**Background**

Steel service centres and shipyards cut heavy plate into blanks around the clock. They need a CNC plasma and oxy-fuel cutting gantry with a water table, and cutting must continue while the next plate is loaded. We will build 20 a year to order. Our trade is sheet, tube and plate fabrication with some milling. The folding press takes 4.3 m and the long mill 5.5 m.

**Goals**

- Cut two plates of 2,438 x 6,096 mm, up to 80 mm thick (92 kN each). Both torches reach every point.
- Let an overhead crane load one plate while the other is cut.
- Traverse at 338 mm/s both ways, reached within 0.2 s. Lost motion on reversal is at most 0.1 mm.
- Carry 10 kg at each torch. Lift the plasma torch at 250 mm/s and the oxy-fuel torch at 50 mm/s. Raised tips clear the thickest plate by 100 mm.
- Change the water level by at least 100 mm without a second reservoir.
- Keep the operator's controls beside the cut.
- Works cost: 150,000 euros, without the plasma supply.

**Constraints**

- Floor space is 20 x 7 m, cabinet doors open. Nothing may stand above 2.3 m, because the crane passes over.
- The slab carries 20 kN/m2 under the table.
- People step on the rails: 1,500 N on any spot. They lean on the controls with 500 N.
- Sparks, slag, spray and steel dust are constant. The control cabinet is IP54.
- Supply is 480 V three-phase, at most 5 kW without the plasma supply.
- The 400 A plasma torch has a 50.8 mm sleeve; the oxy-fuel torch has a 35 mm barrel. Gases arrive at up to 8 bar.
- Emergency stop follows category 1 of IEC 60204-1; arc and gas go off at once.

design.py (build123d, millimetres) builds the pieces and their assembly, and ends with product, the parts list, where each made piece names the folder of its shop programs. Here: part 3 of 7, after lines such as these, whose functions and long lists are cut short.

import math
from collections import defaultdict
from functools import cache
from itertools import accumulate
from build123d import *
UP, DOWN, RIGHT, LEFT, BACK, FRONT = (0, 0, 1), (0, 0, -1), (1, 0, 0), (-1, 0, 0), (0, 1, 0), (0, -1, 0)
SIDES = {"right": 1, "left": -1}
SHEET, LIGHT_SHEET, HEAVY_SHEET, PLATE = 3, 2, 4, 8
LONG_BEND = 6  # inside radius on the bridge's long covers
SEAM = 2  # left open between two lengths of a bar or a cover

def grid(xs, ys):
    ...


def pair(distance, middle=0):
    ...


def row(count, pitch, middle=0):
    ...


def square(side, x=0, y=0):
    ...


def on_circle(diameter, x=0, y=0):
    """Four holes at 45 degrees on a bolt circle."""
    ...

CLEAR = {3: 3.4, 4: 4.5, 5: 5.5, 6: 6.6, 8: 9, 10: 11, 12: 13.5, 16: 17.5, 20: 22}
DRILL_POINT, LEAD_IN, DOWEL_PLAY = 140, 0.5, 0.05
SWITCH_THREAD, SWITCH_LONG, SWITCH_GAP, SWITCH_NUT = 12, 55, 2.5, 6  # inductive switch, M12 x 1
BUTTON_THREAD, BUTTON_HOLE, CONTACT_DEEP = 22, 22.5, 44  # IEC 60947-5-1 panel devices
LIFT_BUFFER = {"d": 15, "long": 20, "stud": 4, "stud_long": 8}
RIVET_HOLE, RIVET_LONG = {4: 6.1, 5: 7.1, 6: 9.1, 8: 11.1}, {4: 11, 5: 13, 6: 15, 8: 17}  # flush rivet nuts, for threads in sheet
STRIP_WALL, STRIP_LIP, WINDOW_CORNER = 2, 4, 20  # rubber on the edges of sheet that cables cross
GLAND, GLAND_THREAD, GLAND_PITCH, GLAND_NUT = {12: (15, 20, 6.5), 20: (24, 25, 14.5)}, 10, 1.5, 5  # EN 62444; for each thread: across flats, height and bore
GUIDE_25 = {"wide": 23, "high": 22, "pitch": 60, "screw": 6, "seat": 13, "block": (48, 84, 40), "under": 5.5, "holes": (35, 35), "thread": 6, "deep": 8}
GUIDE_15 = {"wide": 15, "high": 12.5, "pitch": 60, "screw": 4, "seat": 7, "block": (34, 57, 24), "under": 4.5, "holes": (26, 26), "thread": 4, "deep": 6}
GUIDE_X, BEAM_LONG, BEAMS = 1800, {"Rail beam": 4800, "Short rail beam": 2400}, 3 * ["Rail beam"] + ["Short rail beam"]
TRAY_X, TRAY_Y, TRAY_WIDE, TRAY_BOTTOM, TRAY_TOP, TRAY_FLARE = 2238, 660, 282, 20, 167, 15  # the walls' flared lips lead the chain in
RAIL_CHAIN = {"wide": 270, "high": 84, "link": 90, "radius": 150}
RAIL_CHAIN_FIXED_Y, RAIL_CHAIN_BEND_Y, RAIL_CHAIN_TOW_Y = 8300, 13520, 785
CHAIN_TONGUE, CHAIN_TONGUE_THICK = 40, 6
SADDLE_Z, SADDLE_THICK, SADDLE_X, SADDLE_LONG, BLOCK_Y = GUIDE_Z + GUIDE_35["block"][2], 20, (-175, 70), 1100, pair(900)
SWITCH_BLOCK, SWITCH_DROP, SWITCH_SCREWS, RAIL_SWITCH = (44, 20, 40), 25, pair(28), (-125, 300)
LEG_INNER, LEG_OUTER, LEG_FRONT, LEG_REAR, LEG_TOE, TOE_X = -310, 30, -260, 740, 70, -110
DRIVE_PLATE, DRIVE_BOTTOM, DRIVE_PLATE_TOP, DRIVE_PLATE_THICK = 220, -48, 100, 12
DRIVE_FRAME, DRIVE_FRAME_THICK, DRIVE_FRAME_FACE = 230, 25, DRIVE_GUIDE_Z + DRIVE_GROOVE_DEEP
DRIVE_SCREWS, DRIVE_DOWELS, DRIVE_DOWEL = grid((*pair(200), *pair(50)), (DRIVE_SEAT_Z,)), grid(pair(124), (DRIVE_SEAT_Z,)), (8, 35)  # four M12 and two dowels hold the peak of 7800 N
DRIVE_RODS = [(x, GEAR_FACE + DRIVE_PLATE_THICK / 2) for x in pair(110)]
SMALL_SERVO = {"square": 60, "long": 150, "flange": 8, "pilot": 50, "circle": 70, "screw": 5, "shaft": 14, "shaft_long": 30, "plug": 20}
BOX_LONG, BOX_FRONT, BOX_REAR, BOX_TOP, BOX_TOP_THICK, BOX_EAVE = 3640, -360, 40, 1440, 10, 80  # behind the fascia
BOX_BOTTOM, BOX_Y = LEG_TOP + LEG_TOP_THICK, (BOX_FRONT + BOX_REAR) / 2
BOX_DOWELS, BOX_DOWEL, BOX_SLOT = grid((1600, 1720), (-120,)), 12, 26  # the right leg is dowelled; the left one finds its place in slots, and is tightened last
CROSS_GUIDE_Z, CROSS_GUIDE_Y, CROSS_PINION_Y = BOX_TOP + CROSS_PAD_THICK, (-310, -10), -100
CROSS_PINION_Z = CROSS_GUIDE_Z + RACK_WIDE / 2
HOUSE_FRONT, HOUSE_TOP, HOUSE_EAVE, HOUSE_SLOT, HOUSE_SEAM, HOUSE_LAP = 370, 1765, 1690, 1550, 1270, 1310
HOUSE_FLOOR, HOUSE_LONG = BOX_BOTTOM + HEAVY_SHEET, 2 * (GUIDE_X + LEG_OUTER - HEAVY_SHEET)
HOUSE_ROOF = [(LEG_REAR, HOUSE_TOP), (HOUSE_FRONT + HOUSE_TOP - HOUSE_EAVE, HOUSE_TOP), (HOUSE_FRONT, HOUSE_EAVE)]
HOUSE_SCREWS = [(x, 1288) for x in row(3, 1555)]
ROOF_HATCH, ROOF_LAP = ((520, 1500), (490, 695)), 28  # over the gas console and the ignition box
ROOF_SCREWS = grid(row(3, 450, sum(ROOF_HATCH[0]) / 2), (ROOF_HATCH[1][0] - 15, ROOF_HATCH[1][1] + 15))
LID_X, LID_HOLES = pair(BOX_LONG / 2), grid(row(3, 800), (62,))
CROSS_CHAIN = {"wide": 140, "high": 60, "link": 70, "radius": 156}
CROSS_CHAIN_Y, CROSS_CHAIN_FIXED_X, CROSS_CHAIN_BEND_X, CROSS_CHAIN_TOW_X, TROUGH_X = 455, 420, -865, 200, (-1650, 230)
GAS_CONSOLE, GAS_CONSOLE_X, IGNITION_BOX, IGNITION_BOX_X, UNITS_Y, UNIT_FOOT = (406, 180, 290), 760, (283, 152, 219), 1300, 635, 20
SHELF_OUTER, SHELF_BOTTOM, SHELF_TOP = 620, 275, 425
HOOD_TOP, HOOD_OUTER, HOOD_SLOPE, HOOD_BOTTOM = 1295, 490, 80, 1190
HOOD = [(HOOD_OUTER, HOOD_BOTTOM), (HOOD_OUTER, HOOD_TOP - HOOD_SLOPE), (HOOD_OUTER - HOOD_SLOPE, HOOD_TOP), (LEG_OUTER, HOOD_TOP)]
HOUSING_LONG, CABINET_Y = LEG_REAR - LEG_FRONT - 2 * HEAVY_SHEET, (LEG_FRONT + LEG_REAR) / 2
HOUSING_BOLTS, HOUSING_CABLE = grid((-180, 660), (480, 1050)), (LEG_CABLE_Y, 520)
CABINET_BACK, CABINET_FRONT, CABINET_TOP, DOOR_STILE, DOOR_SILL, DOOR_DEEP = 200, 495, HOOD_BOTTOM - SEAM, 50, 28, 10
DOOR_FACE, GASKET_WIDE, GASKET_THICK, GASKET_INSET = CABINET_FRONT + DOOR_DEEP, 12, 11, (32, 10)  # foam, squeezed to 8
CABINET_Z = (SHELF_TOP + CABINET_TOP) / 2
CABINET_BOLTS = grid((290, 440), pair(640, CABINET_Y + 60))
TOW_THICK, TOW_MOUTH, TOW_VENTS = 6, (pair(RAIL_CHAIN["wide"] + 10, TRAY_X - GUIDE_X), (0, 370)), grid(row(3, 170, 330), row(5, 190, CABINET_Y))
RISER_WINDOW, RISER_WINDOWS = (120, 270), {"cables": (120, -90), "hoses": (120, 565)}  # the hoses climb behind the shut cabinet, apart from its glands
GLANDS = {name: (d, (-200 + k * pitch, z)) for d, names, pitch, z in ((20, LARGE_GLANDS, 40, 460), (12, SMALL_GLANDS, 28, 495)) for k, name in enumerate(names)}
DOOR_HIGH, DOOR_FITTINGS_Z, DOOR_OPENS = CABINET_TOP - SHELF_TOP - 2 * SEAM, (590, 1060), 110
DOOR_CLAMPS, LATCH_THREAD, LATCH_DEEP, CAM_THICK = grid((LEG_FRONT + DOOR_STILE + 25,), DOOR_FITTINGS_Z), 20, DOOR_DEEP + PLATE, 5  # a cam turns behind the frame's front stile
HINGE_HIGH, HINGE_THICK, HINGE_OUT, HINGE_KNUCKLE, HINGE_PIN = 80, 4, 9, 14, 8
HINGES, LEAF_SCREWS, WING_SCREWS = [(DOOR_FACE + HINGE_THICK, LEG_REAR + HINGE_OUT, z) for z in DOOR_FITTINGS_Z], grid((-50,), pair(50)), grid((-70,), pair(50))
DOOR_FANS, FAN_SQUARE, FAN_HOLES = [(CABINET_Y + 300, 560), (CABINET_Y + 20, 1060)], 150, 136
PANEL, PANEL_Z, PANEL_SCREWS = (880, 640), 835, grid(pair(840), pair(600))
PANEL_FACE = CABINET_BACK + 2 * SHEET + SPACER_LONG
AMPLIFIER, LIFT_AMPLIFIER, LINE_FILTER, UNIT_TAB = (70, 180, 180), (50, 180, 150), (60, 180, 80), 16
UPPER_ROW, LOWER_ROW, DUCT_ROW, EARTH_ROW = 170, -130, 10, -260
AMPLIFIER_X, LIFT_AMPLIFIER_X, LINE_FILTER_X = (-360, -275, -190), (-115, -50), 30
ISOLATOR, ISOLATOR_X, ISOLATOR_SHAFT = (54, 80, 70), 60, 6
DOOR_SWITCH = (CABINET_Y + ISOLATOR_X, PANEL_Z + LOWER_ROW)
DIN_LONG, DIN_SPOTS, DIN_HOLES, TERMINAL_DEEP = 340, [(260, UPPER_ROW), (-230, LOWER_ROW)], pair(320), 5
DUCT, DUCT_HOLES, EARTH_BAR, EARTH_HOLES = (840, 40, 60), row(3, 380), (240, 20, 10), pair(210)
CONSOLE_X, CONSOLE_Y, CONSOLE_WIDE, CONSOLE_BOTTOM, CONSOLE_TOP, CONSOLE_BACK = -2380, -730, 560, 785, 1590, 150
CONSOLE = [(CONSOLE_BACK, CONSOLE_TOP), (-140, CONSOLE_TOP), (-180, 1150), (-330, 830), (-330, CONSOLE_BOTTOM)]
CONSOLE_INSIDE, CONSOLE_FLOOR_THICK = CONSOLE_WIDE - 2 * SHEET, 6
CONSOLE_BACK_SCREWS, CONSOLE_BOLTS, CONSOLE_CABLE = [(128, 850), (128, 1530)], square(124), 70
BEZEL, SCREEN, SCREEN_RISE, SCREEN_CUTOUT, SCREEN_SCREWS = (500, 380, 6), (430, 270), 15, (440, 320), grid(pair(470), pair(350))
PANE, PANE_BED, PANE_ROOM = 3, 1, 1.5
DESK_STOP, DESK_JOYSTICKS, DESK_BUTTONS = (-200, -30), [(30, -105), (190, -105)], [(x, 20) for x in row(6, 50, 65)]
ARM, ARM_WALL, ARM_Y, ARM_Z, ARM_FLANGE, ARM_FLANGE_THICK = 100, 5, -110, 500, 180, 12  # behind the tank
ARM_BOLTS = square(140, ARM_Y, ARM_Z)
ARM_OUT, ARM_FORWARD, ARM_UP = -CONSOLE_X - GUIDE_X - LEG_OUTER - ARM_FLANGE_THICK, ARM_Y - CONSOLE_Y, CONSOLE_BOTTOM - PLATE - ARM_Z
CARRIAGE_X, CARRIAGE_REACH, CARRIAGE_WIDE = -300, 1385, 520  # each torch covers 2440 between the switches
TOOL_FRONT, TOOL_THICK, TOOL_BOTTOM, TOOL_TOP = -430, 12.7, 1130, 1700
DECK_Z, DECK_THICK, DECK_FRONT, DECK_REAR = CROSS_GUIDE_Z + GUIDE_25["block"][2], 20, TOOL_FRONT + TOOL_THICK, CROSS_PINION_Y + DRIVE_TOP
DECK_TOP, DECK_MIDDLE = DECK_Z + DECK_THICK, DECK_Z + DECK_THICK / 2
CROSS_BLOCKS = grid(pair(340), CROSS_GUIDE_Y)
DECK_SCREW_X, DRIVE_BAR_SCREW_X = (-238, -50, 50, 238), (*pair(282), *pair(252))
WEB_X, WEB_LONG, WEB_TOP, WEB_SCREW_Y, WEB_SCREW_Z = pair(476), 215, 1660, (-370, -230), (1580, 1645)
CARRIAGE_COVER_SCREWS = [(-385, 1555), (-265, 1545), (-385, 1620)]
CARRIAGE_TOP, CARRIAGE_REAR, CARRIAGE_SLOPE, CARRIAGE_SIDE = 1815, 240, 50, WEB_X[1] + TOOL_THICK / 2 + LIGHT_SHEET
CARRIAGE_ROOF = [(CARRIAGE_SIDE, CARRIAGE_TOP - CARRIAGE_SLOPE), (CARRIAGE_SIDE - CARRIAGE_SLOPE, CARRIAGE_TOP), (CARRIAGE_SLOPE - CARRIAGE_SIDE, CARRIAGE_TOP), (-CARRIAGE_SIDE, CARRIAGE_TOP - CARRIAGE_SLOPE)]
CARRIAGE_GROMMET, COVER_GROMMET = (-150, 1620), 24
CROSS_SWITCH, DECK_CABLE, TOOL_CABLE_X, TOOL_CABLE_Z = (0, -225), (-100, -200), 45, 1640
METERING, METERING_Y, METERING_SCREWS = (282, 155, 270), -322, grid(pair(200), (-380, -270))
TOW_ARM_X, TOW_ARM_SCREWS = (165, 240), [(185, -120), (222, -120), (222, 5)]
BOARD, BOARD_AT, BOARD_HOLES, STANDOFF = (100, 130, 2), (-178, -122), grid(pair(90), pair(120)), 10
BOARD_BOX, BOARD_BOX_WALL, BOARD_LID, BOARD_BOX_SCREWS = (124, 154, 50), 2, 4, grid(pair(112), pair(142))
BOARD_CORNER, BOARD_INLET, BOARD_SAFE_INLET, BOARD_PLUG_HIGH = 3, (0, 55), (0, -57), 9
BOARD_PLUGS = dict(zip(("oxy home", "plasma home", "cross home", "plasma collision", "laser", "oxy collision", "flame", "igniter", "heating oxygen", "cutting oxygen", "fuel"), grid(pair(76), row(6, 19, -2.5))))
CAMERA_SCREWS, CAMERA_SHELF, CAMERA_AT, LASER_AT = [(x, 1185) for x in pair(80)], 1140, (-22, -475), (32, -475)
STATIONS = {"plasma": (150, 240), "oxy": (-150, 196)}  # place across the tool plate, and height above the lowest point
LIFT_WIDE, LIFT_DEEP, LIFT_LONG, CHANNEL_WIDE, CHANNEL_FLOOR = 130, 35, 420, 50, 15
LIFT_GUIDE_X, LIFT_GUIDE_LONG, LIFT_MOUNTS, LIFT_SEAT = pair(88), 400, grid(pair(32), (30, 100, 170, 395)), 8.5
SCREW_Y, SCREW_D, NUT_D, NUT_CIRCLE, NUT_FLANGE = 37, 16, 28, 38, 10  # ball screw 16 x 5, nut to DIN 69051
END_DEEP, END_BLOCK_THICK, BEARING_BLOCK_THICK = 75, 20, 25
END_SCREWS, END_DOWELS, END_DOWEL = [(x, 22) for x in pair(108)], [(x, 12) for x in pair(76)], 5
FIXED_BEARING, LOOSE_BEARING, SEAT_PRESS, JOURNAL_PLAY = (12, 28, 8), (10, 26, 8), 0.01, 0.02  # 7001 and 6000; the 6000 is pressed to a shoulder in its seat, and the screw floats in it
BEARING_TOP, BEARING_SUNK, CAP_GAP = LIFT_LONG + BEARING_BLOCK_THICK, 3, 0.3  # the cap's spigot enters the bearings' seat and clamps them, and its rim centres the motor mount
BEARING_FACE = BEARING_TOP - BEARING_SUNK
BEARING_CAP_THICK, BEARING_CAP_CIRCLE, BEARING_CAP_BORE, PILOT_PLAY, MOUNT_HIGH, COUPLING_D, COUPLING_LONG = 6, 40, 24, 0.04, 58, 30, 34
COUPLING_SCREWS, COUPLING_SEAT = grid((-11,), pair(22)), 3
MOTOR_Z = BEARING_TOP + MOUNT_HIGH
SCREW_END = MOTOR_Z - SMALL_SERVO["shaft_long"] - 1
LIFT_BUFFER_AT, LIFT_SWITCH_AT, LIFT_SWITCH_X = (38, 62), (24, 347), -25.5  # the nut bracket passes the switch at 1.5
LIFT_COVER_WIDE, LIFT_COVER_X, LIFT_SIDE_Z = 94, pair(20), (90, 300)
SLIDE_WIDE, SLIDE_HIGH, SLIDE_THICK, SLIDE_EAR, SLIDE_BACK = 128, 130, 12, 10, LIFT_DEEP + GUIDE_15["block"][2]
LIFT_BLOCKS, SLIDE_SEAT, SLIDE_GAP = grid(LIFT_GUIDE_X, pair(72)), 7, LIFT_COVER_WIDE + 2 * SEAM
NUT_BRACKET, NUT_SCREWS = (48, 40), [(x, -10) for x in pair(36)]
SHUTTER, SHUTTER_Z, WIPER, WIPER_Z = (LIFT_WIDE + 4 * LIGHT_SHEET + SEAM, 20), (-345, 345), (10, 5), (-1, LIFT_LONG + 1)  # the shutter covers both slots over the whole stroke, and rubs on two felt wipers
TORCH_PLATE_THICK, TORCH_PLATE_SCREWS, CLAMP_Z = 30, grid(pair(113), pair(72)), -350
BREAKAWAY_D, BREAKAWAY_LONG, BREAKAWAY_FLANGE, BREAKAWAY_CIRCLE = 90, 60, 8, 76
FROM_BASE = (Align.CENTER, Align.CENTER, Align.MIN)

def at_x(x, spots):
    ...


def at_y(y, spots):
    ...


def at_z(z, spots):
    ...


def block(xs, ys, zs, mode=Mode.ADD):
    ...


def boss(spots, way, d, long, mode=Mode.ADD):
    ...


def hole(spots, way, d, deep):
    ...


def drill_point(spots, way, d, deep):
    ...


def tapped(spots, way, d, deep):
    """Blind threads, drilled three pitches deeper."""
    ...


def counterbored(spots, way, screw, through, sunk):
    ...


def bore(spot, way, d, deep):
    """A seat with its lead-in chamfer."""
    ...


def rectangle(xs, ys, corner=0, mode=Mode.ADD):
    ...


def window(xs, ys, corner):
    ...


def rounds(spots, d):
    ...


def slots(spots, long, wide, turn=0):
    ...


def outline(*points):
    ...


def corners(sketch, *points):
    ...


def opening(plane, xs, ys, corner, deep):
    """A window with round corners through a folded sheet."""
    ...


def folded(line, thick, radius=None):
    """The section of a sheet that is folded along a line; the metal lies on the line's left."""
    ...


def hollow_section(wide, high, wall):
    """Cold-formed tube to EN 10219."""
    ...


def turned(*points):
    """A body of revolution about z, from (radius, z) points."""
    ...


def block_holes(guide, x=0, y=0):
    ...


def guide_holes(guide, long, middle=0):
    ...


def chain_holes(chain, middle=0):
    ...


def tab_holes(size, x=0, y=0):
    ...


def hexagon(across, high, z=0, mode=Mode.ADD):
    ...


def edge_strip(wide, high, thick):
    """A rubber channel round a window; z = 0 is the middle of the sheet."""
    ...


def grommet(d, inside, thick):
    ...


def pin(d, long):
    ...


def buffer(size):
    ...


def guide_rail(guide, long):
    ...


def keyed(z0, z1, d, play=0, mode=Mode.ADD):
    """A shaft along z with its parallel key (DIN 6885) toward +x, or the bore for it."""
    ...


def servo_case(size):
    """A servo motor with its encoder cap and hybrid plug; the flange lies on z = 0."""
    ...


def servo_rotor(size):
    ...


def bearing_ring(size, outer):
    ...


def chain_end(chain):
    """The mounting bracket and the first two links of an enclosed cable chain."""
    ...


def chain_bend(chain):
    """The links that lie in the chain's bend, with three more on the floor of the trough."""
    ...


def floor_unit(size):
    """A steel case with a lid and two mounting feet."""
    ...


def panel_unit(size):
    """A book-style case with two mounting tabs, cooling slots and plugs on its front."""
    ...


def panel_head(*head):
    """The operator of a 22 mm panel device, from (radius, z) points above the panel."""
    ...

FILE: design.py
def make_house_hood():
    with BuildPart() as part:
        with BuildSketch(Plane.YZ):
            add(folded([(LEG_REAR, HOUSE_SEAM), *HOUSE_ROOF, (HOUSE_FRONT, HOUSE_SLOT)], SHEET, LONG_BEND))
        extrude(amount=HOUSE_LONG / 2, both=True)
        hole(at_y(LEG_REAR, HOUSE_SCREWS), FRONT, CLEAR[8], SHEET)
        opening(Plane.XY.offset(HOUSE_TOP), *ROOF_HATCH, WINDOW_CORNER, 2 * SHEET)
        hole(at_z(HOUSE_TOP, ROOF_SCREWS), DOWN, RIVET_HOLE[6], SHEET)
    return part.part


def make_roof_hatch():
    with BuildPart() as part:
        with BuildSketch():
            rectangle(*[(low - ROOF_LAP, high + ROOF_LAP) for low, high in ROOF_HATCH], 10)
            rounds(ROOF_SCREWS, CLEAR[6])
        extrude(amount=SHEET)
    return part.part


def house_end(cables):
    """The notch for the cables is open below, so that the hood lifts off them."""
    front, step = BOX_REAR + SEAM, BOX_TOP + SHEET
    with BuildPart() as part:
        with BuildSketch(Plane.YZ) as sketch:
            outline((front, BOX_BOTTOM), (LEG_REAR, BOX_BOTTOM), *HOUSE_ROOF, (HOUSE_FRONT, step), (front, step))
            fillet(corners(sketch, *HOUSE_ROOF), LONG_BEND + SHEET)
            if cables:
                window((100, LEG_REAR - 40), (BOX_BOTTOM - 25, HOOD_TOP - 15), WINDOW_CORNER)
        extrude(amount=HEAVY_SHEET / 2, both=True)
    return part.part


def make_right_house_end():
    return house_end(True)


def make_left_house_end():
    return house_end(False)


def make_duct_lid():
    """Closes half of the cable duct behind the beam; it lifts off with the carriage at the other end."""
    rear, top = HOUSE_FRONT - SEAM, BOX_TOP + SHEET
    with BuildPart() as part:
        with BuildSketch(Plane.YZ):
            add(folded([(rear, HOUSE_FLOOR), (rear, top), (BOX_REAR + 5, top)], SHEET))
        extrude(amount=(BOX_LONG / 2 - SEAM) / 2, both=True)
        hole(at_z(top, LID_HOLES), DOWN, CLEAR[6], SHEET)
    return part.part


def make_chain_trough():
    front, rear = pair(CROSS_CHAIN["wide"] + 4 * SHEET)
    with BuildPart() as part:
        with BuildSketch(Plane.YZ):
            add(folded([(front, 120), (front, 0), (rear, 0), (rear, 120)], SHEET))
        extrude(amount=TROUGH_X[1] - TROUGH_X[0], dir=RIGHT)
    return part.part


def make_cross_chain_end():
    return chain_end(CROSS_CHAIN)


def make_cross_chain_bend():
    return chain_bend(CROSS_CHAIN)


def make_gas_console():
    return floor_unit(GAS_CONSOLE)


def make_ignition_box():
    return floor_unit(IGNITION_BOX)


def make_box_dowel():
    return pin(BOX_DOWEL, 28)


# ---- Cabinet and its housing

def make_housing_cheek():
    with BuildPart() as part:
        with BuildSketch(Plane.XZ) as sketch:
            outline((LEG_OUTER, SHELF_BOTTOM), (SHELF_OUTER, SHELF_BOTTOM), (SHELF_OUTER, SHELF_TOP), (CABINET_BACK, SHELF_TOP), (CABINET_BACK, HOOD_BOTTOM), *HOOD)
            fillet(corners(sketch, (SHELF_OUTER, SHELF_TOP), *HOOD[1:3]), 2 * HEAVY_SHEET)
        extrude(amount=HEAVY_SHEET / 2, both=True)
    return part.part


def make_chain_cheek():
    """The rear cheek, with a mouth for what the chain brings."""
    with BuildPart() as part:
        add(make_housing_cheek())
        opening(Plane.XZ, *TOW_MOUTH, 10, HEAVY_SHEET)
    return part.part


def make_housing_back():
    with BuildPart() as part:
        with BuildSketch(Plane.YZ):
            rectangle(pair(HOUSING_LONG, CABINET_Y), (SHELF_BOTTOM, BOX_BOTTOM))
            rounds(HOUSING_BOLTS, CLEAR[8])
            rounds([HOUSING_CABLE], CONSOLE_CABLE)
        extrude(amount=HEAVY_SHEET / 2, both=True)
    return part.part


def make_shelf():
    with BuildPart() as part:
        with BuildSketch(Plane.XZ.offset(-CABINET_Y)):
            add(folded([(SHELF_OUTER, SHELF_BOTTOM), (SHELF_OUTER, SHELF_TOP), (LEG_OUTER + HEAVY_SHEET, SHELF_TOP)], HEAVY_SHEET))
        extrude(amount=HOUSING_LONG / 2, both=True)
        for x, y in RISER_WINDOWS.values():
            opening(Plane.XY.offset(SHELF_TOP), pair(RISER_WINDOW[0], x), pair(RISER_WINDOW[1], y), WINDOW_CORNER, 2 * HEAVY_SHEET)
        hole(at_z(SHELF_TOP, CABINET_BOLTS), DOWN, RIVET_HOLE[8], HEAVY_SHEET)
    return part.part


def make_riser_strip():
    return edge_strip(*RISER_WINDOW, HEAVY_SHEET)


TOW_SCREWS = grid(chain_holes(RAIL_CHAIN, TRAY_X - GUIDE_X), (RAIL_CHAIN_TOW_Y,))


def make_tow_plate():
    """The floor of the shelf; its tongue pulls the cable chain, and its slots let out any gas that a chafed hose loses."""
    with BuildPart() as part:
        with BuildSketch():
            rectangle((LEG_OUTER + HEAVY_SHEET, SHELF_OUTER - HEAVY_SHEET), pair(HOUSING_LONG, CABINET_Y))
            rectangle(TOW_MOUTH[0], (CABINET_Y, RAIL_CHAIN_TOW_Y + CHAIN_TONGUE), 10)
            slots(TOW_VENTS, 120, 10)
            rounds(TOW_SCREWS, RIVET_HOLE[6])
        extrude(amount=TOW_THICK)
    return part.part


def make_housing_hood():
    with BuildPart() as part:
        with BuildSketch(Plane.XZ):
            add(folded(HOOD, HEAVY_SHEET))
        extrude(amount=HOUSING_LONG / 2, both=True)
    return part.part


PANEL_STUDS = [(CABINET_Y + x, PANEL_Z + y) for x, y in PANEL_SCREWS]
GLAND_SPOTS = {d: [spot for size, spot in GLANDS.values() if size == d] for d in GLAND}
CABINET_HINGE_SCREWS = [(x + along, z + up) for x, _, z in HINGES for along, up in LEAF_SCREWS]
DOOR_HINGE_SCREWS = [(y + along, z + up) for _, y, z in HINGES for along, up in WING_SCREWS]


def make_cabinet():
    """Back and both ends of the drive cabinet."""
    with BuildPart() as part:
        with BuildSketch(Plane.XY.offset(SHELF_TOP)):
            add(folded([(CABINET_FRONT - PLATE, LEG_REAR), (CABINET_BACK, LEG_REAR), (CABINET_BACK, LEG_FRONT), (CABINET_FRONT - PLATE, LEG_FRONT)], SHEET))
        extrude(amount=CABINET_TOP - SHELF_TOP, dir=UP)
        for d, spots in GLAND_SPOTS.items():
            hole(at_x(CABINET_BACK, spots), RIGHT, d + 0.3, SHEET)
        hole(at_y(LEG_REAR, CABINET_HINGE_SCREWS), FRONT, RIVET_HOLE[5], SHEET)
        hole(at_x(CABINET_BACK, PANEL_STUDS), RIGHT, RIVET_HOLE[6], SHEET)
    return part.part


def make_door_frame():
    """One plate, so that no seam crosses the door's gasket."""
    with BuildPart() as part:
        with BuildSketch(Plane.YZ):
            rectangle((LEG_FRONT, LEG_REAR), (SHELF_TOP, CABINET_TOP))
            window((LEG_FRONT + DOOR_STILE, LEG_REAR - DOOR_STILE), (SHELF_TOP + DOOR_SILL, CABINET_TOP - DOOR_SILL), 10)
        extrude(amount=PLATE, dir=LEFT)
    return part.part


def make_bond_stud():
    """A weld stud M6 with the lug and nut of an earth wire."""
    with BuildPart() as part:
        boss([(0, 0, 0)], UP, 6, 16)
        boss([(0, 0, 0)], UP, 20, 6)
        hexagon(10, 5, 6)
    return part.part


def cabinet_plan():
    rectangle((CABINET_BACK + SHEET, CABINET_FRONT - PLATE), (LEG_FRONT + SHEET, LEG_REAR - SHEET), 4)


def make_cabinet_roof():
    with BuildPart() as part:
        with BuildSketch():
            cabinet_plan()
        extrude(amount=SHEET)
    return part.part


def make_cabinet_floor():
    with BuildPart() as part:
        with BuildSketch():
            cabinet_plan()
            rounds(CABINET_BOLTS, CLEAR[8])
        extrude(amount=SHEET)
    return part.part


def make_cabinet_door():
    """A pan with four flanges, on two hinges at its rear edge; x = 0 is its outer face."""
    relief, (bottom, top) = 3 * LIGHT_SHEET, pair(DOOR_HIGH, CABINET_Z)
    with BuildPart() as part:
        with BuildSketch(Plane.XY.offset(CABINET_Z)):
            add(folded([(-DOOR_DEEP, LEG_FRONT), (0, LEG_FRONT), (0, LEG_REAR), (-DOOR_DEEP, LEG_REAR)], LIGHT_SHEET))
        extrude(amount=DOOR_HIGH / 2 - relief, both=True)
        with BuildSketch(Plane.XZ.offset(-CABINET_Y)):
            add(folded([(-DOOR_DEEP, bottom), (0, bottom), (0, top), (-DOOR_DEEP, top)], LIGHT_SHEET))
        extrude(amount=(LEG_REAR - LEG_FRONT) / 2 - relief, both=True)
        hole(at_x(0, DOOR_CLAMPS), LEFT, LATCH_THREAD + 0.3, LIGHT_SHEET)
        hole(at_x(0, DOOR_HINGE_SCREWS), LEFT, RIVET_HOLE[5], LIGHT_SHEET)
        hole(at_x(0, [DOOR_SWITCH]), LEFT, BUTTON_HOLE, LIGHT_SHEET)
        for y, z in DOOR_FANS:
            opening(Plane.YZ, pair(FAN_SQUARE - 26, y), pair(FAN_SQUARE - 26, z), 4, 2 * LIGHT_SHEET)
            hole(at_x(0, square(FAN_HOLES, y, z)), LEFT, RIVET_HOLE[4], LIGHT_SHEET)
    return part.part


def make_door_gasket():
    """Drawn at its free thickness; the door's flanges stop on the cabinet."""
    wide, high = LEG_REAR - LEG_FRONT - 2 * GASKET_INSET[0], CABINET_TOP - SHELF_TOP - 2 * GASKET_INSET[1]
    with BuildPart() as part:
        with BuildSketch():
            Rectangle(wide, high)
            Rectangle(wide - 2 * GASKET_WIDE, high - 2 * GASKET_WIDE, mode=Mode.SUBTRACT)
        extrude(amount=-GASKET_THICK)
    return part.part


def make_latch_housing():
    """The pocket in its flange stops the handle at both ends of a quarter turn."""
    with BuildPart() as part:
        boss([(0, 0, 0)], UP, 32, 12)
        boss([(0, 0, 0)], DOWN, LATCH_THREAD, LATCH_DEEP - 0.1)
        hole([(0, 0, 12)], DOWN, 12.1, 12 + LATCH_DEEP)
        block((-2, 10), (-2, 10), (6, 12), Mode.SUBTRACT)
    return part.part


def make_door_clamp():
    """The latch's spindle, with its grip bar and key lock; the cam sits on its square end."""
    with BuildPart() as part:
        boss([(0, 0, -LATCH_DEEP)], UP, 12, LATCH_DEEP + 12)
        block(pair(8), pair(8), (-LATCH_DEEP - CAM_THICK, 0))
        block((0, 9), pair(4), (7, 11))
        with BuildSketch(Plane.XY.offset(12)):
            SlotOverall(110, 22, rotation=90)
        extrude(amount=18)
        block(pair(2), pair(9), (24, 30), Mode.SUBTRACT)
        hole([(0, 0, -LATCH_DEEP - CAM_THICK)], UP, 6, 14)
    return part.part


def make_latch_cam():
    """Its ramps rise by 4, and draw the door down the gasket's 3."""
    half = [(15, -CAM_THICK), (15, -4), (4, 0)]
    with BuildPart() as part:
        with BuildSketch(Plane.YZ.offset(10)):
            outline(*half, *[(-y, z) for y, z in reversed(half)])
        extrude(amount=53, dir=LEFT)
        block(pair(8.05), pair(8.05), (-CAM_THICK, 0), Mode.SUBTRACT)
    return part.part


def make_hinge_leaf():
    """The half on the cabinet, with the pin."""
    back = HINGE_THICK - HINGE_OUT
    with BuildPart() as part:
        block((-62, -HINGE_KNUCKLE), (-HINGE_OUT, back), pair(HINGE_HIGH))
        for z, way in zip(pair(HINGE_HIGH), (UP, DOWN)):
            boss([(0, 0, z)], way, HINGE_KNUCKLE, HINGE_HIGH / 4)
            block((-22, 0), (-HINGE_KNUCKLE / 2, -1), (z, z / 2))
        boss([(0, 0, -HINGE_HIGH / 2)], UP, HINGE_PIN, HINGE_HIGH)
        hole(at_y(back, LEAF_SCREWS), FRONT, CLEAR[5], HINGE_THICK)
    return part.part


def make_hinge_wing():
    """The half on the door; its dog meets the other half when the door is wide open."""
    knuckle = pair(HINGE_HIGH / 2 - 0.1)
    with BuildPart() as part:
        with Locations(Rot(0, 0, -DOOR_OPENS)):
            block((-22, 0), (HINGE_THICK - HINGE_OUT, 3), knuckle)
        block((-HINGE_THICK, 0), (-82, -12), pair(HINGE_HIGH))
        block((-HINGE_THICK, 0), (-12, 0), knuckle)
        boss([(0, 0, knuckle[0])], UP, HINGE_KNUCKLE, knuckle[1] - knuckle[0])
        hole([(0, 0, -HINGE_HIGH / 2)], UP, HINGE_PIN + 0.06, HINGE_HIGH)
        hole(at_x(0, WING_SCREWS), LEFT, CLEAR[5], HINGE_THICK)
    return part.part

def filter_grille(behind):
    with BuildPart() as part:
        with BuildSketch():
            RectangleRounded(FAN_SQUARE, FAN_SQUARE, 5)
            rounds(square(FAN_HOLES), CLEAR[4])
        extrude(amount=5)
        block(pair(FAN_SQUARE - 30), pair(FAN_SQUARE - 30), (-behind, 0))
        hole([(0, 0, 0)], DOWN, FAN_SQUARE - 36, behind)
        for y in row(8, 14):
            block(pair(FAN_SQUARE - 40), pair(8, y), (0, 5), Mode.SUBTRACT)
    return part.part


def make_filter_fan():
    return filter_grille(60)


def make_outlet_filter():
    return filter_grille(20)


AMPLIFIER_SCREWS = [spot for x in (*AMPLIFIER_X, *LIFT_AMPLIFIER_X, LINE_FILTER_X) for spot in tab_holes(AMPLIFIER, x, UPPER_ROW)]
ISOLATOR_SCREWS = tab_holes(ISOLATOR, ISOLATOR_X, LOWER_ROW)
DIN_SCREWS = [(x + along, y) for x, y in DIN_SPOTS for along in DIN_HOLES]
DUCT_SCREWS, EARTH_SCREWS = grid(DUCT_HOLES, (DUCT_ROW,)), grid(EARTH_HOLES, (EARTH_ROW,))
PANEL_NUTS = AMPLIFIER_SCREWS + ISOLATOR_SCREWS + DIN_SCREWS + DUCT_SCREWS + EARTH_SCREWS


def make_mounting_panel():
    with BuildPart() as part:
        with BuildSketch():
            RectangleRounded(*PANEL, 8)
            rounds(PANEL_SCREWS, CLEAR[6])
            rounds(PANEL_NUTS, RIVET_HOLE[5])
        extrude(amount=-SHEET)
    return part.part


def make_din_rail():
    with BuildPart() as part:
        with BuildSketch(Plane.YZ):
            half = [(13.5, 0), (13.5, 6.5), (17.5, 6.5), (17.5, 7.5), (12.5, 7.5), (12.5, 1)]
            outline(*half, *[(-y, z) for y, z in reversed(half)])
        extrude(amount=DIN_LONG / 2, both=True)
        hole(at_z(0, grid(DIN_HOLES, (0,))), UP, CLEAR[5], 1)
    return part.part


def make_wire_duct():
    long, wide, high = DUCT
    with BuildPart() as part:
        block(pair(long), pair(wide), (0, high))
        block(pair(long), pair(wide - 4), (2, high), Mode.SUBTRACT)
        with Locations(*at_z(high, grid(row(27, 30), (0,)))):
            Box(14, wide, 2 * high - 20, mode=Mode.SUBTRACT)
        hole(at_z(0, grid(DUCT_HOLES, (0,))), UP, CLEAR[5], 2)
    return part.part


def make_earth_bar():
    long, wide, high = EARTH_BAR
    with BuildPart() as part:
        block(pair(long), pair(wide), (0, high))
        hole(at_z(0, grid(EARTH_HOLES, (0,))), UP, CLEAR[5], high)
        boss(at_z(high, grid(row(10, 18), (0,))), UP, 8, 3)
    return part.part


def make_axis_amplifier():
    return panel_unit(AMPLIFIER)


def make_lift_amplifier():
    return panel_unit(LIFT_AMPLIFIER)


def make_line_filter():
    return panel_unit(LINE_FILTER)


def make_isolator():
    """Its square shaft reaches the handle in the door, so that the door carries nothing live."""
    wide, high, deep = ISOLATOR
    with BuildPart() as part:
        block(pair(wide), pair(high), (0, 0.7 * deep))
        block(pair(wide), pair(0.55 * high), (0, deep))
        block(pair(wide), pair(high + 2 * UNIT_TAB), (0, SHEET))
        hole(at_z(0, tab_holes(ISOLATOR)), UP, CLEAR[5], SHEET)
        block(pair(ISOLATOR_SHAFT), pair(ISOLATOR_SHAFT), (0, DOOR_FACE - PANEL_FACE - 20))
    return part.part


def make_door_coupling():
    """The nut of the main switch's handle, with a funnel and a slot that the isolator's shaft enters as the door swings shut."""
    with BuildPart() as part:
        boss([(0, 0, 0)], DOWN, 34, 36)
        hole([(0, 0, 0)], DOWN, BUTTON_THREAD, 14)
        block(pair(ISOLATOR_SHAFT + 5), pair(ISOLATOR_SHAFT + 1), (-36, 0), Mode.SUBTRACT)
        with Locations((0, 0, -36)):
            Cone(13, ISOLATOR_SHAFT / 2, 9, align=FROM_BASE, mode=Mode.SUBTRACT)
    return part.part


def make_contact_block():
    with BuildPart() as part:
        block(pair(32), pair(32), (-CONTACT_DEEP, 0))
        hole([(0, 0, 0)], DOWN, BUTTON_THREAD, 14)
    return part.part


def make_stop_button():
    return panel_head((15, 0), (15, 10), (10, 10), (10, 18), (20, 18), (20, 25), (12, 30), (0, 31))


def make_push_button():
    return panel_head((15, 0), (15, 9), (12, 9), (12, 11), (0, 11))


def make_joystick():
    return panel_head((22, 0), (22, 5), (9, 22), (5, 22), (5, 42), (14, 50), (17, 62), (12, 74), (0, 77))


def make_main_switch():
    with BuildPart() as part:
        add(panel_head((32, 0), (32, 10), (0, 10)))
        block(pair(14), pair(60), (10, 30))
    return part.part


# ---- Console

def desk_plane(upper, lower):
    """The outer face of one slope of the console, from its middle, x to the right."""
    (y0, z0), (y1, z1) = upper, lower
    return Plane((0, (y0 + y1) / 2, (z0 + z1) / 2), x_dir=RIGHT, z_dir=(0, z1 - z0, y0 - y1))


SCREEN_PLANE, DESK_PLANE = desk_plane(*CONSOLE[1:3]), desk_plane(*CONSOLE[2:4])


def make_console_face():
    with BuildPart() as part:
        with BuildSketch(Plane.YZ):
            add(folded(CONSOLE, SHEET))
        extrude(amount=CONSOLE_INSIDE / 2, both=True)
        opening(SCREEN_PLANE, pair(SCREEN_CUTOUT[0]), pair(SCREEN_CUTOUT[1]), 4, 2 * SHEET)
        hole([SCREEN_PLANE.from_local_coords(spot) for spot in SCREEN_SCREWS], -SCREEN_PLANE.z_dir, RIVET_HOLE[5], SHEET)
        hole([DESK_PLANE.from_local_coords(spot) for spot in (DESK_STOP, *DESK_JOYSTICKS, *DESK_BUTTONS)], -DESK_PLANE.z_dir, BUTTON_HOLE, SHEET)
    return part.part


def make_console_side():
    with BuildPart() as part:
        with BuildSketch(Plane.YZ) as sketch:
            outline(*CONSOLE, (CONSOLE_BACK, CONSOLE_BOTTOM))
            fillet(corners(sketch, CONSOLE[1], CONSOLE[3]), 2 * SHEET)
            rounds(CONSOLE_BACK_SCREWS, CLEAR[5])
        extrude(amount=SHEET / 2, both=True)
    return part.part


def make_console_floor():
    with BuildPart() as part:
        with BuildSketch():
            rectangle(pair(CONSOLE_INSIDE), (CONSOLE[-1][0] + SHEET, CONSOLE_BACK))
            rounds([(0, 0)], CONSOLE_CABLE)
            rounds(CONSOLE_BOLTS, 6)
        extrude(amount=CONSOLE_FLOOR_THICK)
    return part.part


def make_console_back():
    left, right = pair(CONSOLE_INSIDE)
    bottom = CONSOLE_BOTTOM + CONSOLE_FLOOR_THICK + 6
    with BuildPart() as part:
        with BuildSketch(Plane.XY.offset(bottom)):
            add(folded([(right, CONSOLE_BACK - 40), (right, CONSOLE_BACK), (left, CONSOLE_BACK), (left, CONSOLE_BACK - 40)], SHEET))
        extrude(amount=CONSOLE_TOP - SHEET - 4 - bottom, dir=UP)
        hole(at_x(right, CONSOLE_BACK_SCREWS), LEFT, RIVET_HOLE[5], SHEET)
        hole(at_x(left, CONSOLE_BACK_SCREWS), RIGHT, RIVET_HOLE[5], SHEET)
    return part.part


def make_panel_pc():
    with BuildPart() as part:
        with BuildSketch():
            RectangleRounded(*BEZEL[:2], 10)
            rounds(SCREEN_SCREWS, CLEAR[5])
        extrude(amount=BEZEL[2])
        block(pair(SCREEN_CUTOUT[0] - 6), pair(SCREEN_CUTOUT[1] - 6), (-70, 0))
        block(pair(SCREEN[0] + 2 * PANE_ROOM), pair(SCREEN[1] + 2 * PANE_ROOM, SCREEN_RISE), (BEZEL[2] - PANE - PANE_BED, BEZEL[2]), Mode.SUBTRACT)
    return part.part


def make_screen_gasket():
    with BuildPart() as part:
        with BuildSketch(Plane.XY.offset(BEZEL[2] - PANE - PANE_BED)):
            rectangle(pair(SCREEN[0]), pair(SCREEN[1], SCREEN_RISE))
            window(pair(SCREEN[0] - 16), pair(SCREEN[1] - 16, SCREEN_RISE), 2)
        extrude(amount=PANE_BED)
    return part.part


def make_touch_screen():
    with BuildPart() as part:
        block(pair(SCREEN[0]), pair(SCREEN[1], SCREEN_RISE), (BEZEL[2] - PANE, BEZEL[2]))
    return part.part


def arm_tube(long, start, end):
    """A square tube along x; start and end are the inward normals of its sawn ends."""
    with BuildPart() as part:
        with BuildSketch(Plane.YZ.offset(-ARM)):
            hollow_section(ARM, ARM, ARM_WALL)
        extrude(amount=long + 2 * ARM)
        split(bisect_by=Plane((0, 0, 0), z_dir=start))
        split(bisect_by=Plane((long, 0, 0), z_dir=end))
    return part.part


def make_arm_root():
    return arm_tube(ARM_OUT, RIGHT, (-1, -1, 0))


def make_arm_reach():
    return arm_tube(ARM_FORWARD, (1, -1, 0), (-1, 0, -1))


def make_arm_post():
    return arm_tube(ARM_UP, (1, 0, -1), LEFT)


def make_arm_flange():
    with BuildPart() as part:
        with BuildSketch(Plane.YZ):
            RectangleRounded(ARM_FLANGE, ARM_FLANGE, 10)
            rounds([(0, 0)], CONSOLE_CABLE)
            rounds([(y - ARM_Y, z - ARM_Z) for y, z in ARM_BOLTS], CLEAR[8])
        extrude(amount=ARM_FLANGE_THICK / 2, both=True)
    return part.part


def make_post_flange():
    with BuildPart() as part:
        with BuildSketch():
            RectangleRounded(160, 160, 10)
            rounds([(0, 0)], CONSOLE_CABLE)
            rounds(CONSOLE_BOLTS, CLEAR[6])
        extrude(amount=PLATE)
    return part.part


# ---- Carriage

DECK_BLOCK_SCREWS = [spot for x, y in CROSS_BLOCKS for spot in block_holes(GUIDE_25, x, y)]
CROSS_SWITCH_SCREWS = [(CROSS_SWITCH[0] + x, CROSS_SWITCH[1]) for x in SWITCH_SCREWS]
BOARD_POSTS = [(BOARD_AT[0] + x, BOARD_AT[1] + y) for x, y in BOARD_HOLES]
DECK_SEAT = 13.5


def make_deck():
    """Rides on the four cross blocks; the drive hangs in its notch."""
    with BuildPart() as part:
        with BuildSketch():
            rectangle(pair(CARRIAGE_WIDE), (DECK_FRONT, DECK_REAR))
            window(pair(DRIVE_FRAME + SEAM), (CROSS_PINION_Y + DRIVE_BOTTOM - 7, DECK_REAR + 50), 12)
            rounds(grid(WEB_X, WEB_SCREW_Y) + METERING_SCREWS, CLEAR[6])
            rounds([DECK_CABLE], 14)
        extrude(amount=DECK_THICK)
        counterbored(at_z(DECK_THICK, DECK_BLOCK_SCREWS + CROSS_SWITCH_SCREWS), DOWN, 6, DECK_THICK, DECK_THICK - DECK_SEAT)
        tapped(at_z(DECK_THICK, TOW_ARM_SCREWS), DOWN, 6, 14)
        tapped(at_z(DECK_THICK, BOARD_POSTS), DOWN, 3, 8)
        tapped(at_y(DECK_FRONT, grid(DECK_SCREW_X, (DECK_THICK / 2,))), BACK, 8, 20)
        tapped(at_y(DECK_REAR, grid(DRIVE_BAR_SCREW_X, (DECK_THICK / 2,))), FRONT, 8, 18)
    return part.part


def make_drive_bar():
    """Bridges the deck's notch, and holds the drive as a saddle does."""
    with BuildPart() as part:
        with BuildSketch(Plane.XZ):
            rectangle(pair(320), (DECK_Z - 8, DECK_Z + 70), 5)
            rounds(grid(DRIVE_BAR_SCREW_X, (DECK_MIDDLE,)), CLEAR[8])
            for spots, d in ((DRIVE_SCREWS, CLEAR[12]), (DRIVE_DOWELS, DRIVE_DOWEL[0] + DOWEL_PLAY), (DRIVE_RODS, CLEAR[6])):
                rounds([(x, CROSS_PINION_Z - z) for x, z in spots], d)
        extrude(amount=SADDLE_THICK, dir=BACK)
    return part.part


LIFT_SCREWS = [(station + x, TOOL_BOTTOM + z) for station, _ in STATIONS.values() for x, z in LIFT_MOUNTS]


def make_tool_plate():
    with BuildPart() as part:
        with BuildSketch(Plane.XZ):
            rectangle(pair(CARRIAGE_WIDE), (TOOL_BOTTOM, TOOL_TOP), 12)
            rounds(grid(DECK_SCREW_X, (DECK_MIDDLE,)), CLEAR[8])
            rounds(grid(WEB_X, WEB_SCREW_Z), CLEAR[6])
            rounds(LIFT_SCREWS + CAMERA_SCREWS, 6)
            rounds([(x + TOOL_CABLE_X, TOOL_CABLE_Z) for x, _ in STATIONS.values()], 14)
            window(pair(110), (DECK_TOP + 50, TOOL_TOP - 30), 12)
        extrude(amount=TOOL_THICK, dir=BACK)
    return part.part


def make_carriage_web():
    with BuildPart() as part:
        with BuildSketch(Plane.YZ):
            outline((DECK_FRONT, DECK_TOP), (DECK_FRONT + WEB_LONG, DECK_TOP), (DECK_FRONT + WEB_LONG, WEB_TOP - 20), (DECK_FRONT + WEB_LONG - 20, WEB_TOP), (DECK_FRONT, WEB_TOP))
            rounds(CARRIAGE_COVER_SCREWS, 5)
        extrude(amount=TOOL_THICK / 2, both=True)
        tapped(at_y(DECK_FRONT, grid((0,), WEB_SCREW_Z)), BACK, 6, 14)
        tapped(at_z(DECK_TOP, grid((0,), WEB_SCREW_Y)), UP, 6, 14)
    return part.part


def make_carriage_cover():
    with BuildPart() as part:
        with BuildSketch(Plane.XZ.offset(-CARRIAGE_REAR)):
            add(folded([(CARRIAGE_SIDE, DECK_TOP + 1), *CARRIAGE_ROOF, (-CARRIAGE_SIDE, DECK_TOP + 1)], LIGHT_SHEET))
        extrude(amount=CARRIAGE_REAR - DECK_FRONT - 1, dir=FRONT)
        opening(Plane.XY.offset(CARRIAGE_TOP), pair(350), pair(560, DECK_FRONT), 20, 2 * LIGHT_SHEET)
        hole(at_x(CARRIAGE_SIDE, CARRIAGE_COVER_SCREWS), LEFT, CLEAR[5], LIGHT_SHEET)
        hole(at_x(-CARRIAGE_SIDE, CARRIAGE_COVER_SCREWS), RIGHT, CLEAR[5], LIGHT_SHEET)
        hole(at_x(-CARRIAGE_SIDE, [CARRIAGE_GROMMET]), RIGHT, COVER_GROMMET, LIGHT_SHEET)
    return part.part


def make_cover_grommet():
    return grommet(COVER_GROMMET, 15, LIGHT_SHEET)


def make_carriage_back():
    bottom = DECK_TOP + 15
    with BuildPart() as part:
        with BuildSketch(Plane.XZ):
            outline((CARRIAGE_SIDE, bottom), *CARRIAGE_ROOF, (-CARRIAGE_SIDE, bottom))
        extrude(amount=LIGHT_SHEET, dir=BACK)
    return part.part


TOW_ARM_CHAIN = grid((CROSS_CHAIN_TOW_X,), chain_holes(CROSS_CHAIN, CROSS_CHAIN_Y))


def make_tow_arm():
    with BuildPart() as part:
        with BuildSketch():
            rectangle(TOW_ARM_X, (-135, CROSS_CHAIN_Y + CROSS_CHAIN["wide"] / 2), 8)
            rounds(TOW_ARM_SCREWS, CLEAR[6])
            rounds(TOW_ARM_CHAIN, 6)
        extrude(amount=PLATE)
    return part.part


def make_metering_console():
    wide, deep, high = METERING
    with BuildPart() as part:
        block(pair(wide - 4), pair(deep - 4, METERING_Y), (0, high - 20))
        block(pair(wide), pair(deep, METERING_Y), (high - 50, high - 20))
        boss(at_z(high - 20, grid(row(5, 50), (METERING_Y + 50,))), UP, 22, 20)
        hole(at_z(0, METERING_SCREWS), UP, 6, 14)
    return part.part


def make_station_board():
    with BuildPart() as part:
        with BuildSketch():
            RectangleRounded(*BOARD[:2], BOARD_CORNER)
            rounds(BOARD_HOLES, 3.2)
        extrude(amount=BOARD[2])
    return part.part


def make_board_standoff():
    with BuildPart() as part:
        hexagon(5.5, STANDOFF)
        boss([(0, 0, 0)], DOWN, 3, 8)
        hole([(0, 0, STANDOFF)], DOWN, 3, 7)
    return part.part


def make_board_box():
    """The board's standoffs pass through its floor and hold it on the deck."""
    wide, long, high = BOARD_BOX
    with BuildPart() as part:
        with BuildSketch():
            RectangleRounded(wide, long, 6)
        extrude(amount=high)
        offset(amount=-BOARD_BOX_WALL, openings=part.faces().sort_by(Axis.Z)[-1])
        boss(at_z(0, BOARD_BOX_SCREWS), UP, 10, high)
        hole(at_z(high, BOARD_BOX_SCREWS), DOWN, 4, 12)
        hole(at_z(0, BOARD_HOLES), UP, CLEAR[3], BOARD_BOX_WALL)
    return part.part


BOARD_GLANDS = {12: [*BOARD_PLUGS.values(), BOARD_SAFE_INLET], 20: [BOARD_INLET]}


def make_board_lid():
    """A gland stands over each socket; the lid's moulded-in seal isn't drawn"""
    with BuildPart() as part:
        with BuildSketch():
            RectangleRounded(*BOARD_BOX[:2], 6)
            rounds(BOARD_BOX_SCREWS, CLEAR[4])
            for d, spots in BOARD_GLANDS.items():
                rounds(spots, d)
        extrude(amount=BOARD_LID)
    return part.part


CAMERA_HOLES = grid((CAMERA_AT[0],), pair(40, CAMERA_AT[1]))


def make_camera_bracket():
    with BuildPart() as part:
        with BuildSketch(Plane.YZ):
            add(folded([(TOOL_FRONT - 80, CAMERA_SHELF), (TOOL_FRONT, CAMERA_SHELF), (TOOL_FRONT, CAMERA_SHELF + 62)], SHEET))
        extrude(amount=56, both=True)
        hole(at_y(TOOL_FRONT, CAMERA_SCREWS), FRONT, CLEAR[6], SHEET)
        for spots, d in (([CAMERA_AT], 27), (CAMERA_HOLES, CLEAR[4]), ([LASER_AT], SWITCH_THREAD + 0.5)):
            hole(at_z(CAMERA_SHELF, spots), UP, d, SHEET)
    return part.part


def make_camera():
    with BuildPart() as part:
        with BuildSketch():
            RectangleRounded(44, 52, 5)
        extrude(amount=80)
        boss([(0, 0, 0)], DOWN, 25, 28)
        hole([(x - CAMERA_AT[0], y - CAMERA_AT[1], 0) for x, y in CAMERA_HOLES], UP, 4, 8)
    return part.part


def make_laser_pointer():
    return turned((0, -20), (SWITCH_THREAD / 2, -20), (SWITCH_THREAD / 2, 0), (9, 0), (9, 55), (0, 55))


# ---- Lifter

LIFT_GUIDE_SCREWS = grid(LIFT_GUIDE_X, guide_holes(GUIDE_15, LIFT_GUIDE_LONG, LIFT_LONG / 2))
LIFT_SIDE_SCREWS = grid((LIFT_DEEP / 2,), LIFT_SIDE_Z)
MOTOR_SCREWS, BEARING_CAP_SCREWS = on_circle(SMALL_SERVO["circle"], 0, SCREW_Y), on_circle(BEARING_CAP_CIRCLE, 0, SCREW_Y)


def make_lifter_base():
    """A channel for the ball screw, with a guide on each bank."""
    with BuildPart() as part:
        block(pair(LIFT_WIDE), (0, LIFT_DEEP), (0, LIFT_LONG))
        block(pair(CHANNEL_WIDE), (CHANNEL_FLOOR, LIFT_DEEP), (0, LIFT_LONG), Mode.SUBTRACT)
        tapped(at_y(LIFT_DEEP, LIFT_GUIDE_SCREWS), FRONT, GUIDE_15["screw"], 11)
        counterbored(at_y(CHANNEL_FLOOR, LIFT_MOUNTS), FRONT, 6, CHANNEL_FLOOR, CHANNEL_FLOOR - LIFT_SEAT)
        hole(at_x(-LIFT_WIDE / 2, [LIFT_SWITCH_AT]), RIGHT, SWITCH_THREAD, LIFT_WIDE / 2)
        for z, way in ((0, UP), (LIFT_LONG, DOWN)):
            tapped(at_z(z, END_SCREWS), way, 6, 17)
            hole(at_z(z, END_DOWELS), way, END_DOWEL, 10)
            drill_point(at_z(z, END_DOWELS), way, END_DOWEL, 10)
        for x, way in zip(pair(LIFT_WIDE), (RIGHT, LEFT)):
            tapped(at_x(x, LIFT_SIDE_SCREWS), way, 4, 8)
    return part.part


def lifter_end(thick):
    block(pair(LIFT_WIDE), (0, END_DEEP), (0, thick))
    hole(at_z(0, END_SCREWS), UP, CLEAR[6], thick)
    hole(at_z(0, END_DOWELS), UP, END_DOWEL + DOWEL_PLAY, thick)
    tapped(at_y(END_DEEP, grid(LIFT_COVER_X, (thick / 2,))), FRONT, 4, 8)


def make_bearing_block():
    """Holds the two angular-contact bearings that carry the ball screw."""
    with BuildPart() as part:
        lifter_end(BEARING_BLOCK_THICK)
        hole([(0, SCREW_Y, 0)], UP, FIXED_BEARING[1] - 5, BEARING_BLOCK_THICK)
        bore((0, SCREW_Y, BEARING_BLOCK_THICK), DOWN, FIXED_BEARING[1], 2 * FIXED_BEARING[2] + BEARING_SUNK)
        tapped(at_z(BEARING_BLOCK_THICK, MOTOR_SCREWS), DOWN, SMALL_SERVO["screw"], 16)
        tapped(at_z(BEARING_BLOCK_THICK, BEARING_CAP_SCREWS), DOWN, 4, 12)
        tapped(at_z(0, [LIFT_BUFFER_AT]), UP, LIFT_BUFFER["stud"], 10)
    return part.part


def make_end_block():
    """Its seat is closed below, against sparks."""
    with BuildPart() as part:
        lifter_end(END_BLOCK_THICK)
        hole([(0, SCREW_Y, END_BLOCK_THICK)], DOWN, LOOSE_BEARING[1] - 6, LOOSE_BEARING[2] + 1.5)
        drill_point([(0, SCREW_Y, END_BLOCK_THICK)], DOWN, LOOSE_BEARING[1] - 6, LOOSE_BEARING[2] + 1.5)
        bore((0, SCREW_Y, END_BLOCK_THICK), DOWN, LOOSE_BEARING[1] - SEAT_PRESS, LOOSE_BEARING[2] + 1)
        tapped(at_z(END_BLOCK_THICK, [LIFT_BUFFER_AT]), DOWN, LIFT_BUFFER["stud"], 10)
    return part.part


BEARING_CAP_D, BEARING_SPIGOT, BEARING_CAP_LONG = SMALL_SERVO["pilot"] - PILOT_PLAY, FIXED_BEARING[1] - PILOT_PLAY, BEARING_CAP_THICK + CAP_GAP + BEARING_SUNK


def make_bearing_cap():
    """Drawn with its spigot up. Spigot and rim are turned in one chucking, so that the motor stands true to the screw."""
    with BuildPart() as part:
        Cylinder(BEARING_CAP_D / 2, BEARING_CAP_THICK, align=FROM_BASE)
        Cylinder(BEARING_SPIGOT / 2, BEARING_CAP_LONG, align=FROM_BASE)
        rims = part.edges().filter_by(GeomType.CIRCLE).sort_by(Axis.Z)
        chamfer([rims[0], rims[-1]], LEAD_IN)
        hole([(0, 0, 0)], UP, BEARING_CAP_BORE, BEARING_CAP_LONG)
        hole(at_z(0, on_circle(BEARING_CAP_CIRCLE)), UP, CLEAR[4], BEARING_CAP_THICK)
    return part.part


def make_motor_mount():
    """Stands flat on the bearing block. One bore takes both the bearing cap and the motor's pilot; a key reaches the coupling's two screws through the side."""
    with BuildPart() as part:
        with BuildSketch():
            RectangleRounded(SMALL_SERVO["square"], SMALL_SERVO["square"], 4)
            rounds(on_circle(SMALL_SERVO["circle"]), CLEAR[SMALL_SERVO["screw"]])
        extrude(amount=MOUNT_HIGH)
        bore((0, 0, MOUNT_HIGH), DOWN, SMALL_SERVO["pilot"], MOUNT_HIGH)
        hole(at_y(SMALL_SERVO["square"] / 2, [(x, SCREW_END - MOTOR_Z + MOUNT_HIGH + z) for x, z in COUPLING_SCREWS]), FRONT, 7, SMALL_SERVO["square"] / 2)
    return part.part


SLIDE_SCREWS = [spot for x, z in LIFT_BLOCKS for spot in block_holes(GUIDE_15, x, z)]


def make_slide():
    """Its two ears pass on either side of the lifter's cover."""
    thick = SLIDE_THICK + SLIDE_EAR
    with BuildPart() as part:
        block(pair(SLIDE_WIDE), (0, thick), pair(SLIDE_HIGH))
        block(pair(SLIDE_GAP), (SLIDE_THICK, thick), pair(SLIDE_HIGH), Mode.SUBTRACT)
        counterbored(at_y(thick, SLIDE_SCREWS), FRONT, 4, thick, thick - SLIDE_SEAT)
        counterbored(at_y(thick, NUT_SCREWS), FRONT, 6, thick, thick - 5.5)
        tapped(at_y(thick, TORCH_PLATE_SCREWS), FRONT, 6, 15)
    return part.part


def make_nut_bracket():
    wide, high = NUT_BRACKET
    front = SLIDE_BACK - SCREW_Y
    with BuildPart() as part:
        block(pair(wide), (CHANNEL_FLOOR + 2 - SCREW_Y, front), pair(high))
        bore((0, 0, high / 2), DOWN, NUT_D, high)
        tapped(at_z(high / 2, on_circle(NUT_CIRCLE)), DOWN, 5, 12)
        tapped(at_y(front, NUT_SCREWS), FRONT, 6, 12)
    return part.part


def make_ball_screw():
    """The upper end has a thread M12 x 1 and a flat; the ball track isn't drawn"""
    seat, journal, tail = BEARING_FACE - 2 * FIXED_BEARING[2], FIXED_BEARING[0] / 2, (LOOSE_BEARING[0] - JOURNAL_PLAY) / 2
    with BuildPart() as part:
        add(turned((0, -10), (tail, -10), (tail, 0), (7, 0), (7, 5), (SCREW_D / 2, 5), (SCREW_D / 2, LIFT_LONG - 5), (7.5, LIFT_LONG - 5),
                   (7.5, seat), (journal, seat), (journal, BEARING_FACE + 11), (5, BEARING_FACE + 11), (5, SCREW_END), (0, SCREW_END)))
        block((4, 6), pair(10), (SCREW_END - COUPLING_LONG / 2, SCREW_END), Mode.SUBTRACT)
    return part.part


def make_shaft_nut():
    """Its collar bears on the inner ring alone."""
    with BuildPart() as part:
        boss([(0, 0, 0)], UP, 16, 1)
        hexagon(17, 9, 1)
        hole([(0, 0, 0)], UP, FIXED_BEARING[0], 10)
    return part.part


def make_ball_nut():
    """z = 0 is the underside of its flange."""
    with BuildPart() as part:
        with BuildSketch():
            Circle(24)
            Rectangle(48, 40, mode=Mode.INTERSECT)
            rounds(on_circle(NUT_CIRCLE), CLEAR[5])
        extrude(amount=NUT_FLANGE)
        boss([(0, 0, 0)], DOWN, NUT_D - 0.03, 36)
        hole([(0, 0, NUT_FLANGE)], DOWN, SCREW_D + 0.06, 50)
    return part.part


def make_coupling():
    """A bellows coupling with two slit hubs; z = 0 is its middle."""
    half = COUPLING_LONG / 2
    with BuildPart() as part:
        add(turned((0, -half), (COUPLING_D / 2, -half), (COUPLING_D / 2, -5), (13.5, -5), (13.5, 5), (COUPLING_D / 2, 5), (COUPLING_D / 2, half), (0, half)))
        hole([(0, 0, -half)], UP, 10, half)
        block((4, 6), pair(10), (-half, 0))
        keyed(0, half, SMALL_SERVO["shaft"], 0.01, Mode.SUBTRACT)
        for way in (-1, 1):
            block((-COUPLING_D, 0), pair(1), (way * 5, way * half), Mode.SUBTRACT)
        hole(at_y(0, COUPLING_SCREWS), FRONT, 3, COUPLING_D)
        hole(at_y(0, COUPLING_SCREWS), BACK, CLEAR[3], COUPLING_D)
        hole(at_y(COUPLING_SEAT, COUPLING_SCREWS), BACK, 6, COUPLING_D)
    return part.part


def make_lift_motor():
    return servo_case(SMALL_SERVO)


def make_lift_rotor():
    return servo_rotor(SMALL_SERVO)


def make_lift_guide():
    return guide_rail(GUIDE_15, LIFT_GUIDE_LONG)


def make_fixed_bearing_inner():
    return bearing_ring(FIXED_BEARING, False)


def make_fixed_bearing_outer():
    return bearing_ring(FIXED_BEARING, True)


def make_loose_bearing_inner():
    return bearing_ring(LOOSE_BEARING, False)


def make_loose_bearing_outer():
    return bearing_ring(LOOSE_BEARING, True)


def make_lift_buffer():
    return buffer(LIFT_BUFFER)


def make_lifter_dowel():
    return pin(END_DOWEL, 16)


LIFT_COVER_SCREWS = grid(LIFT_COVER_X, (-END_BLOCK_THICK / 2, LIFT_LONG + BEARING_BLOCK_THICK / 2))


def make_lifter_cover():
    with BuildPart() as part:
        with BuildSketch(Plane.XZ):
            rectangle(pair(LIFT_WIDE + 2 * LIGHT_SHEET), (-END_BLOCK_THICK, BEARING_TOP), 4)
            for side in SIDES.values():
                window((side * LIFT_COVER_WIDE / 2, side * LIFT_WIDE), (WIPER_Z[0] + WIPER[0] / 2, WIPER_Z[1] - WIPER[0] / 2), 2)
            rounds(LIFT_COVER_SCREWS, CLEAR[4])
        extrude(amount=LIGHT_SHEET, dir=BACK)
    return part.part


def make_felt_wiper():
    """Drawn at its free thickness."""
    with BuildPart() as part:
        block(pair(LIFT_WIDE + 2 * LIGHT_SHEET), (0, WIPER[1]), pair(WIPER[0]))
    return part.part


def make_lifter_shutter():
    """Rides on the slide, and laps round the side sheets."""
    (left, right), deep = pair(SHUTTER[0]), LIGHT_SHEET - SHUTTER[1]
    with BuildPart() as part:
        with BuildSketch(Plane.XY.offset(SHUTTER_Z[0])):
            add(folded([(right, deep), (right, LIGHT_SHEET), (left, LIGHT_SHEET), (left, deep)], LIGHT_SHEET))
        extrude(amount=SHUTTER_Z[1] - SHUTTER_Z[0], dir=UP)
        hole(at_y(0, TORCH_PLATE_SCREWS), BACK, CLEAR[6], LIGHT_SHEET)
    return part.part


def make_lifter_side():
    with BuildPart() as part:
        with BuildSketch(Plane.YZ):
            rectangle((1, END_DEEP), (-END_BLOCK_THICK, BEARING_TOP), 4)
            rounds(LIFT_SIDE_SCREWS, CLEAR[4])
        extrude(amount=LIGHT_SHEET / 2, both=True)
    return part.part


def make_switch_side():
    with BuildPart() as part:
        add(make_lifter_side())
        hole(at_x(-LIGHT_SHEET / 2, [LIFT_SWITCH_AT]), RIGHT, SWITCH_THREAD + 1, LIGHT_SHEET)
    return part.part


BREAKAWAY_SCREWS = on_circle(BREAKAWAY_CIRCLE, 0, CLAMP_Z)
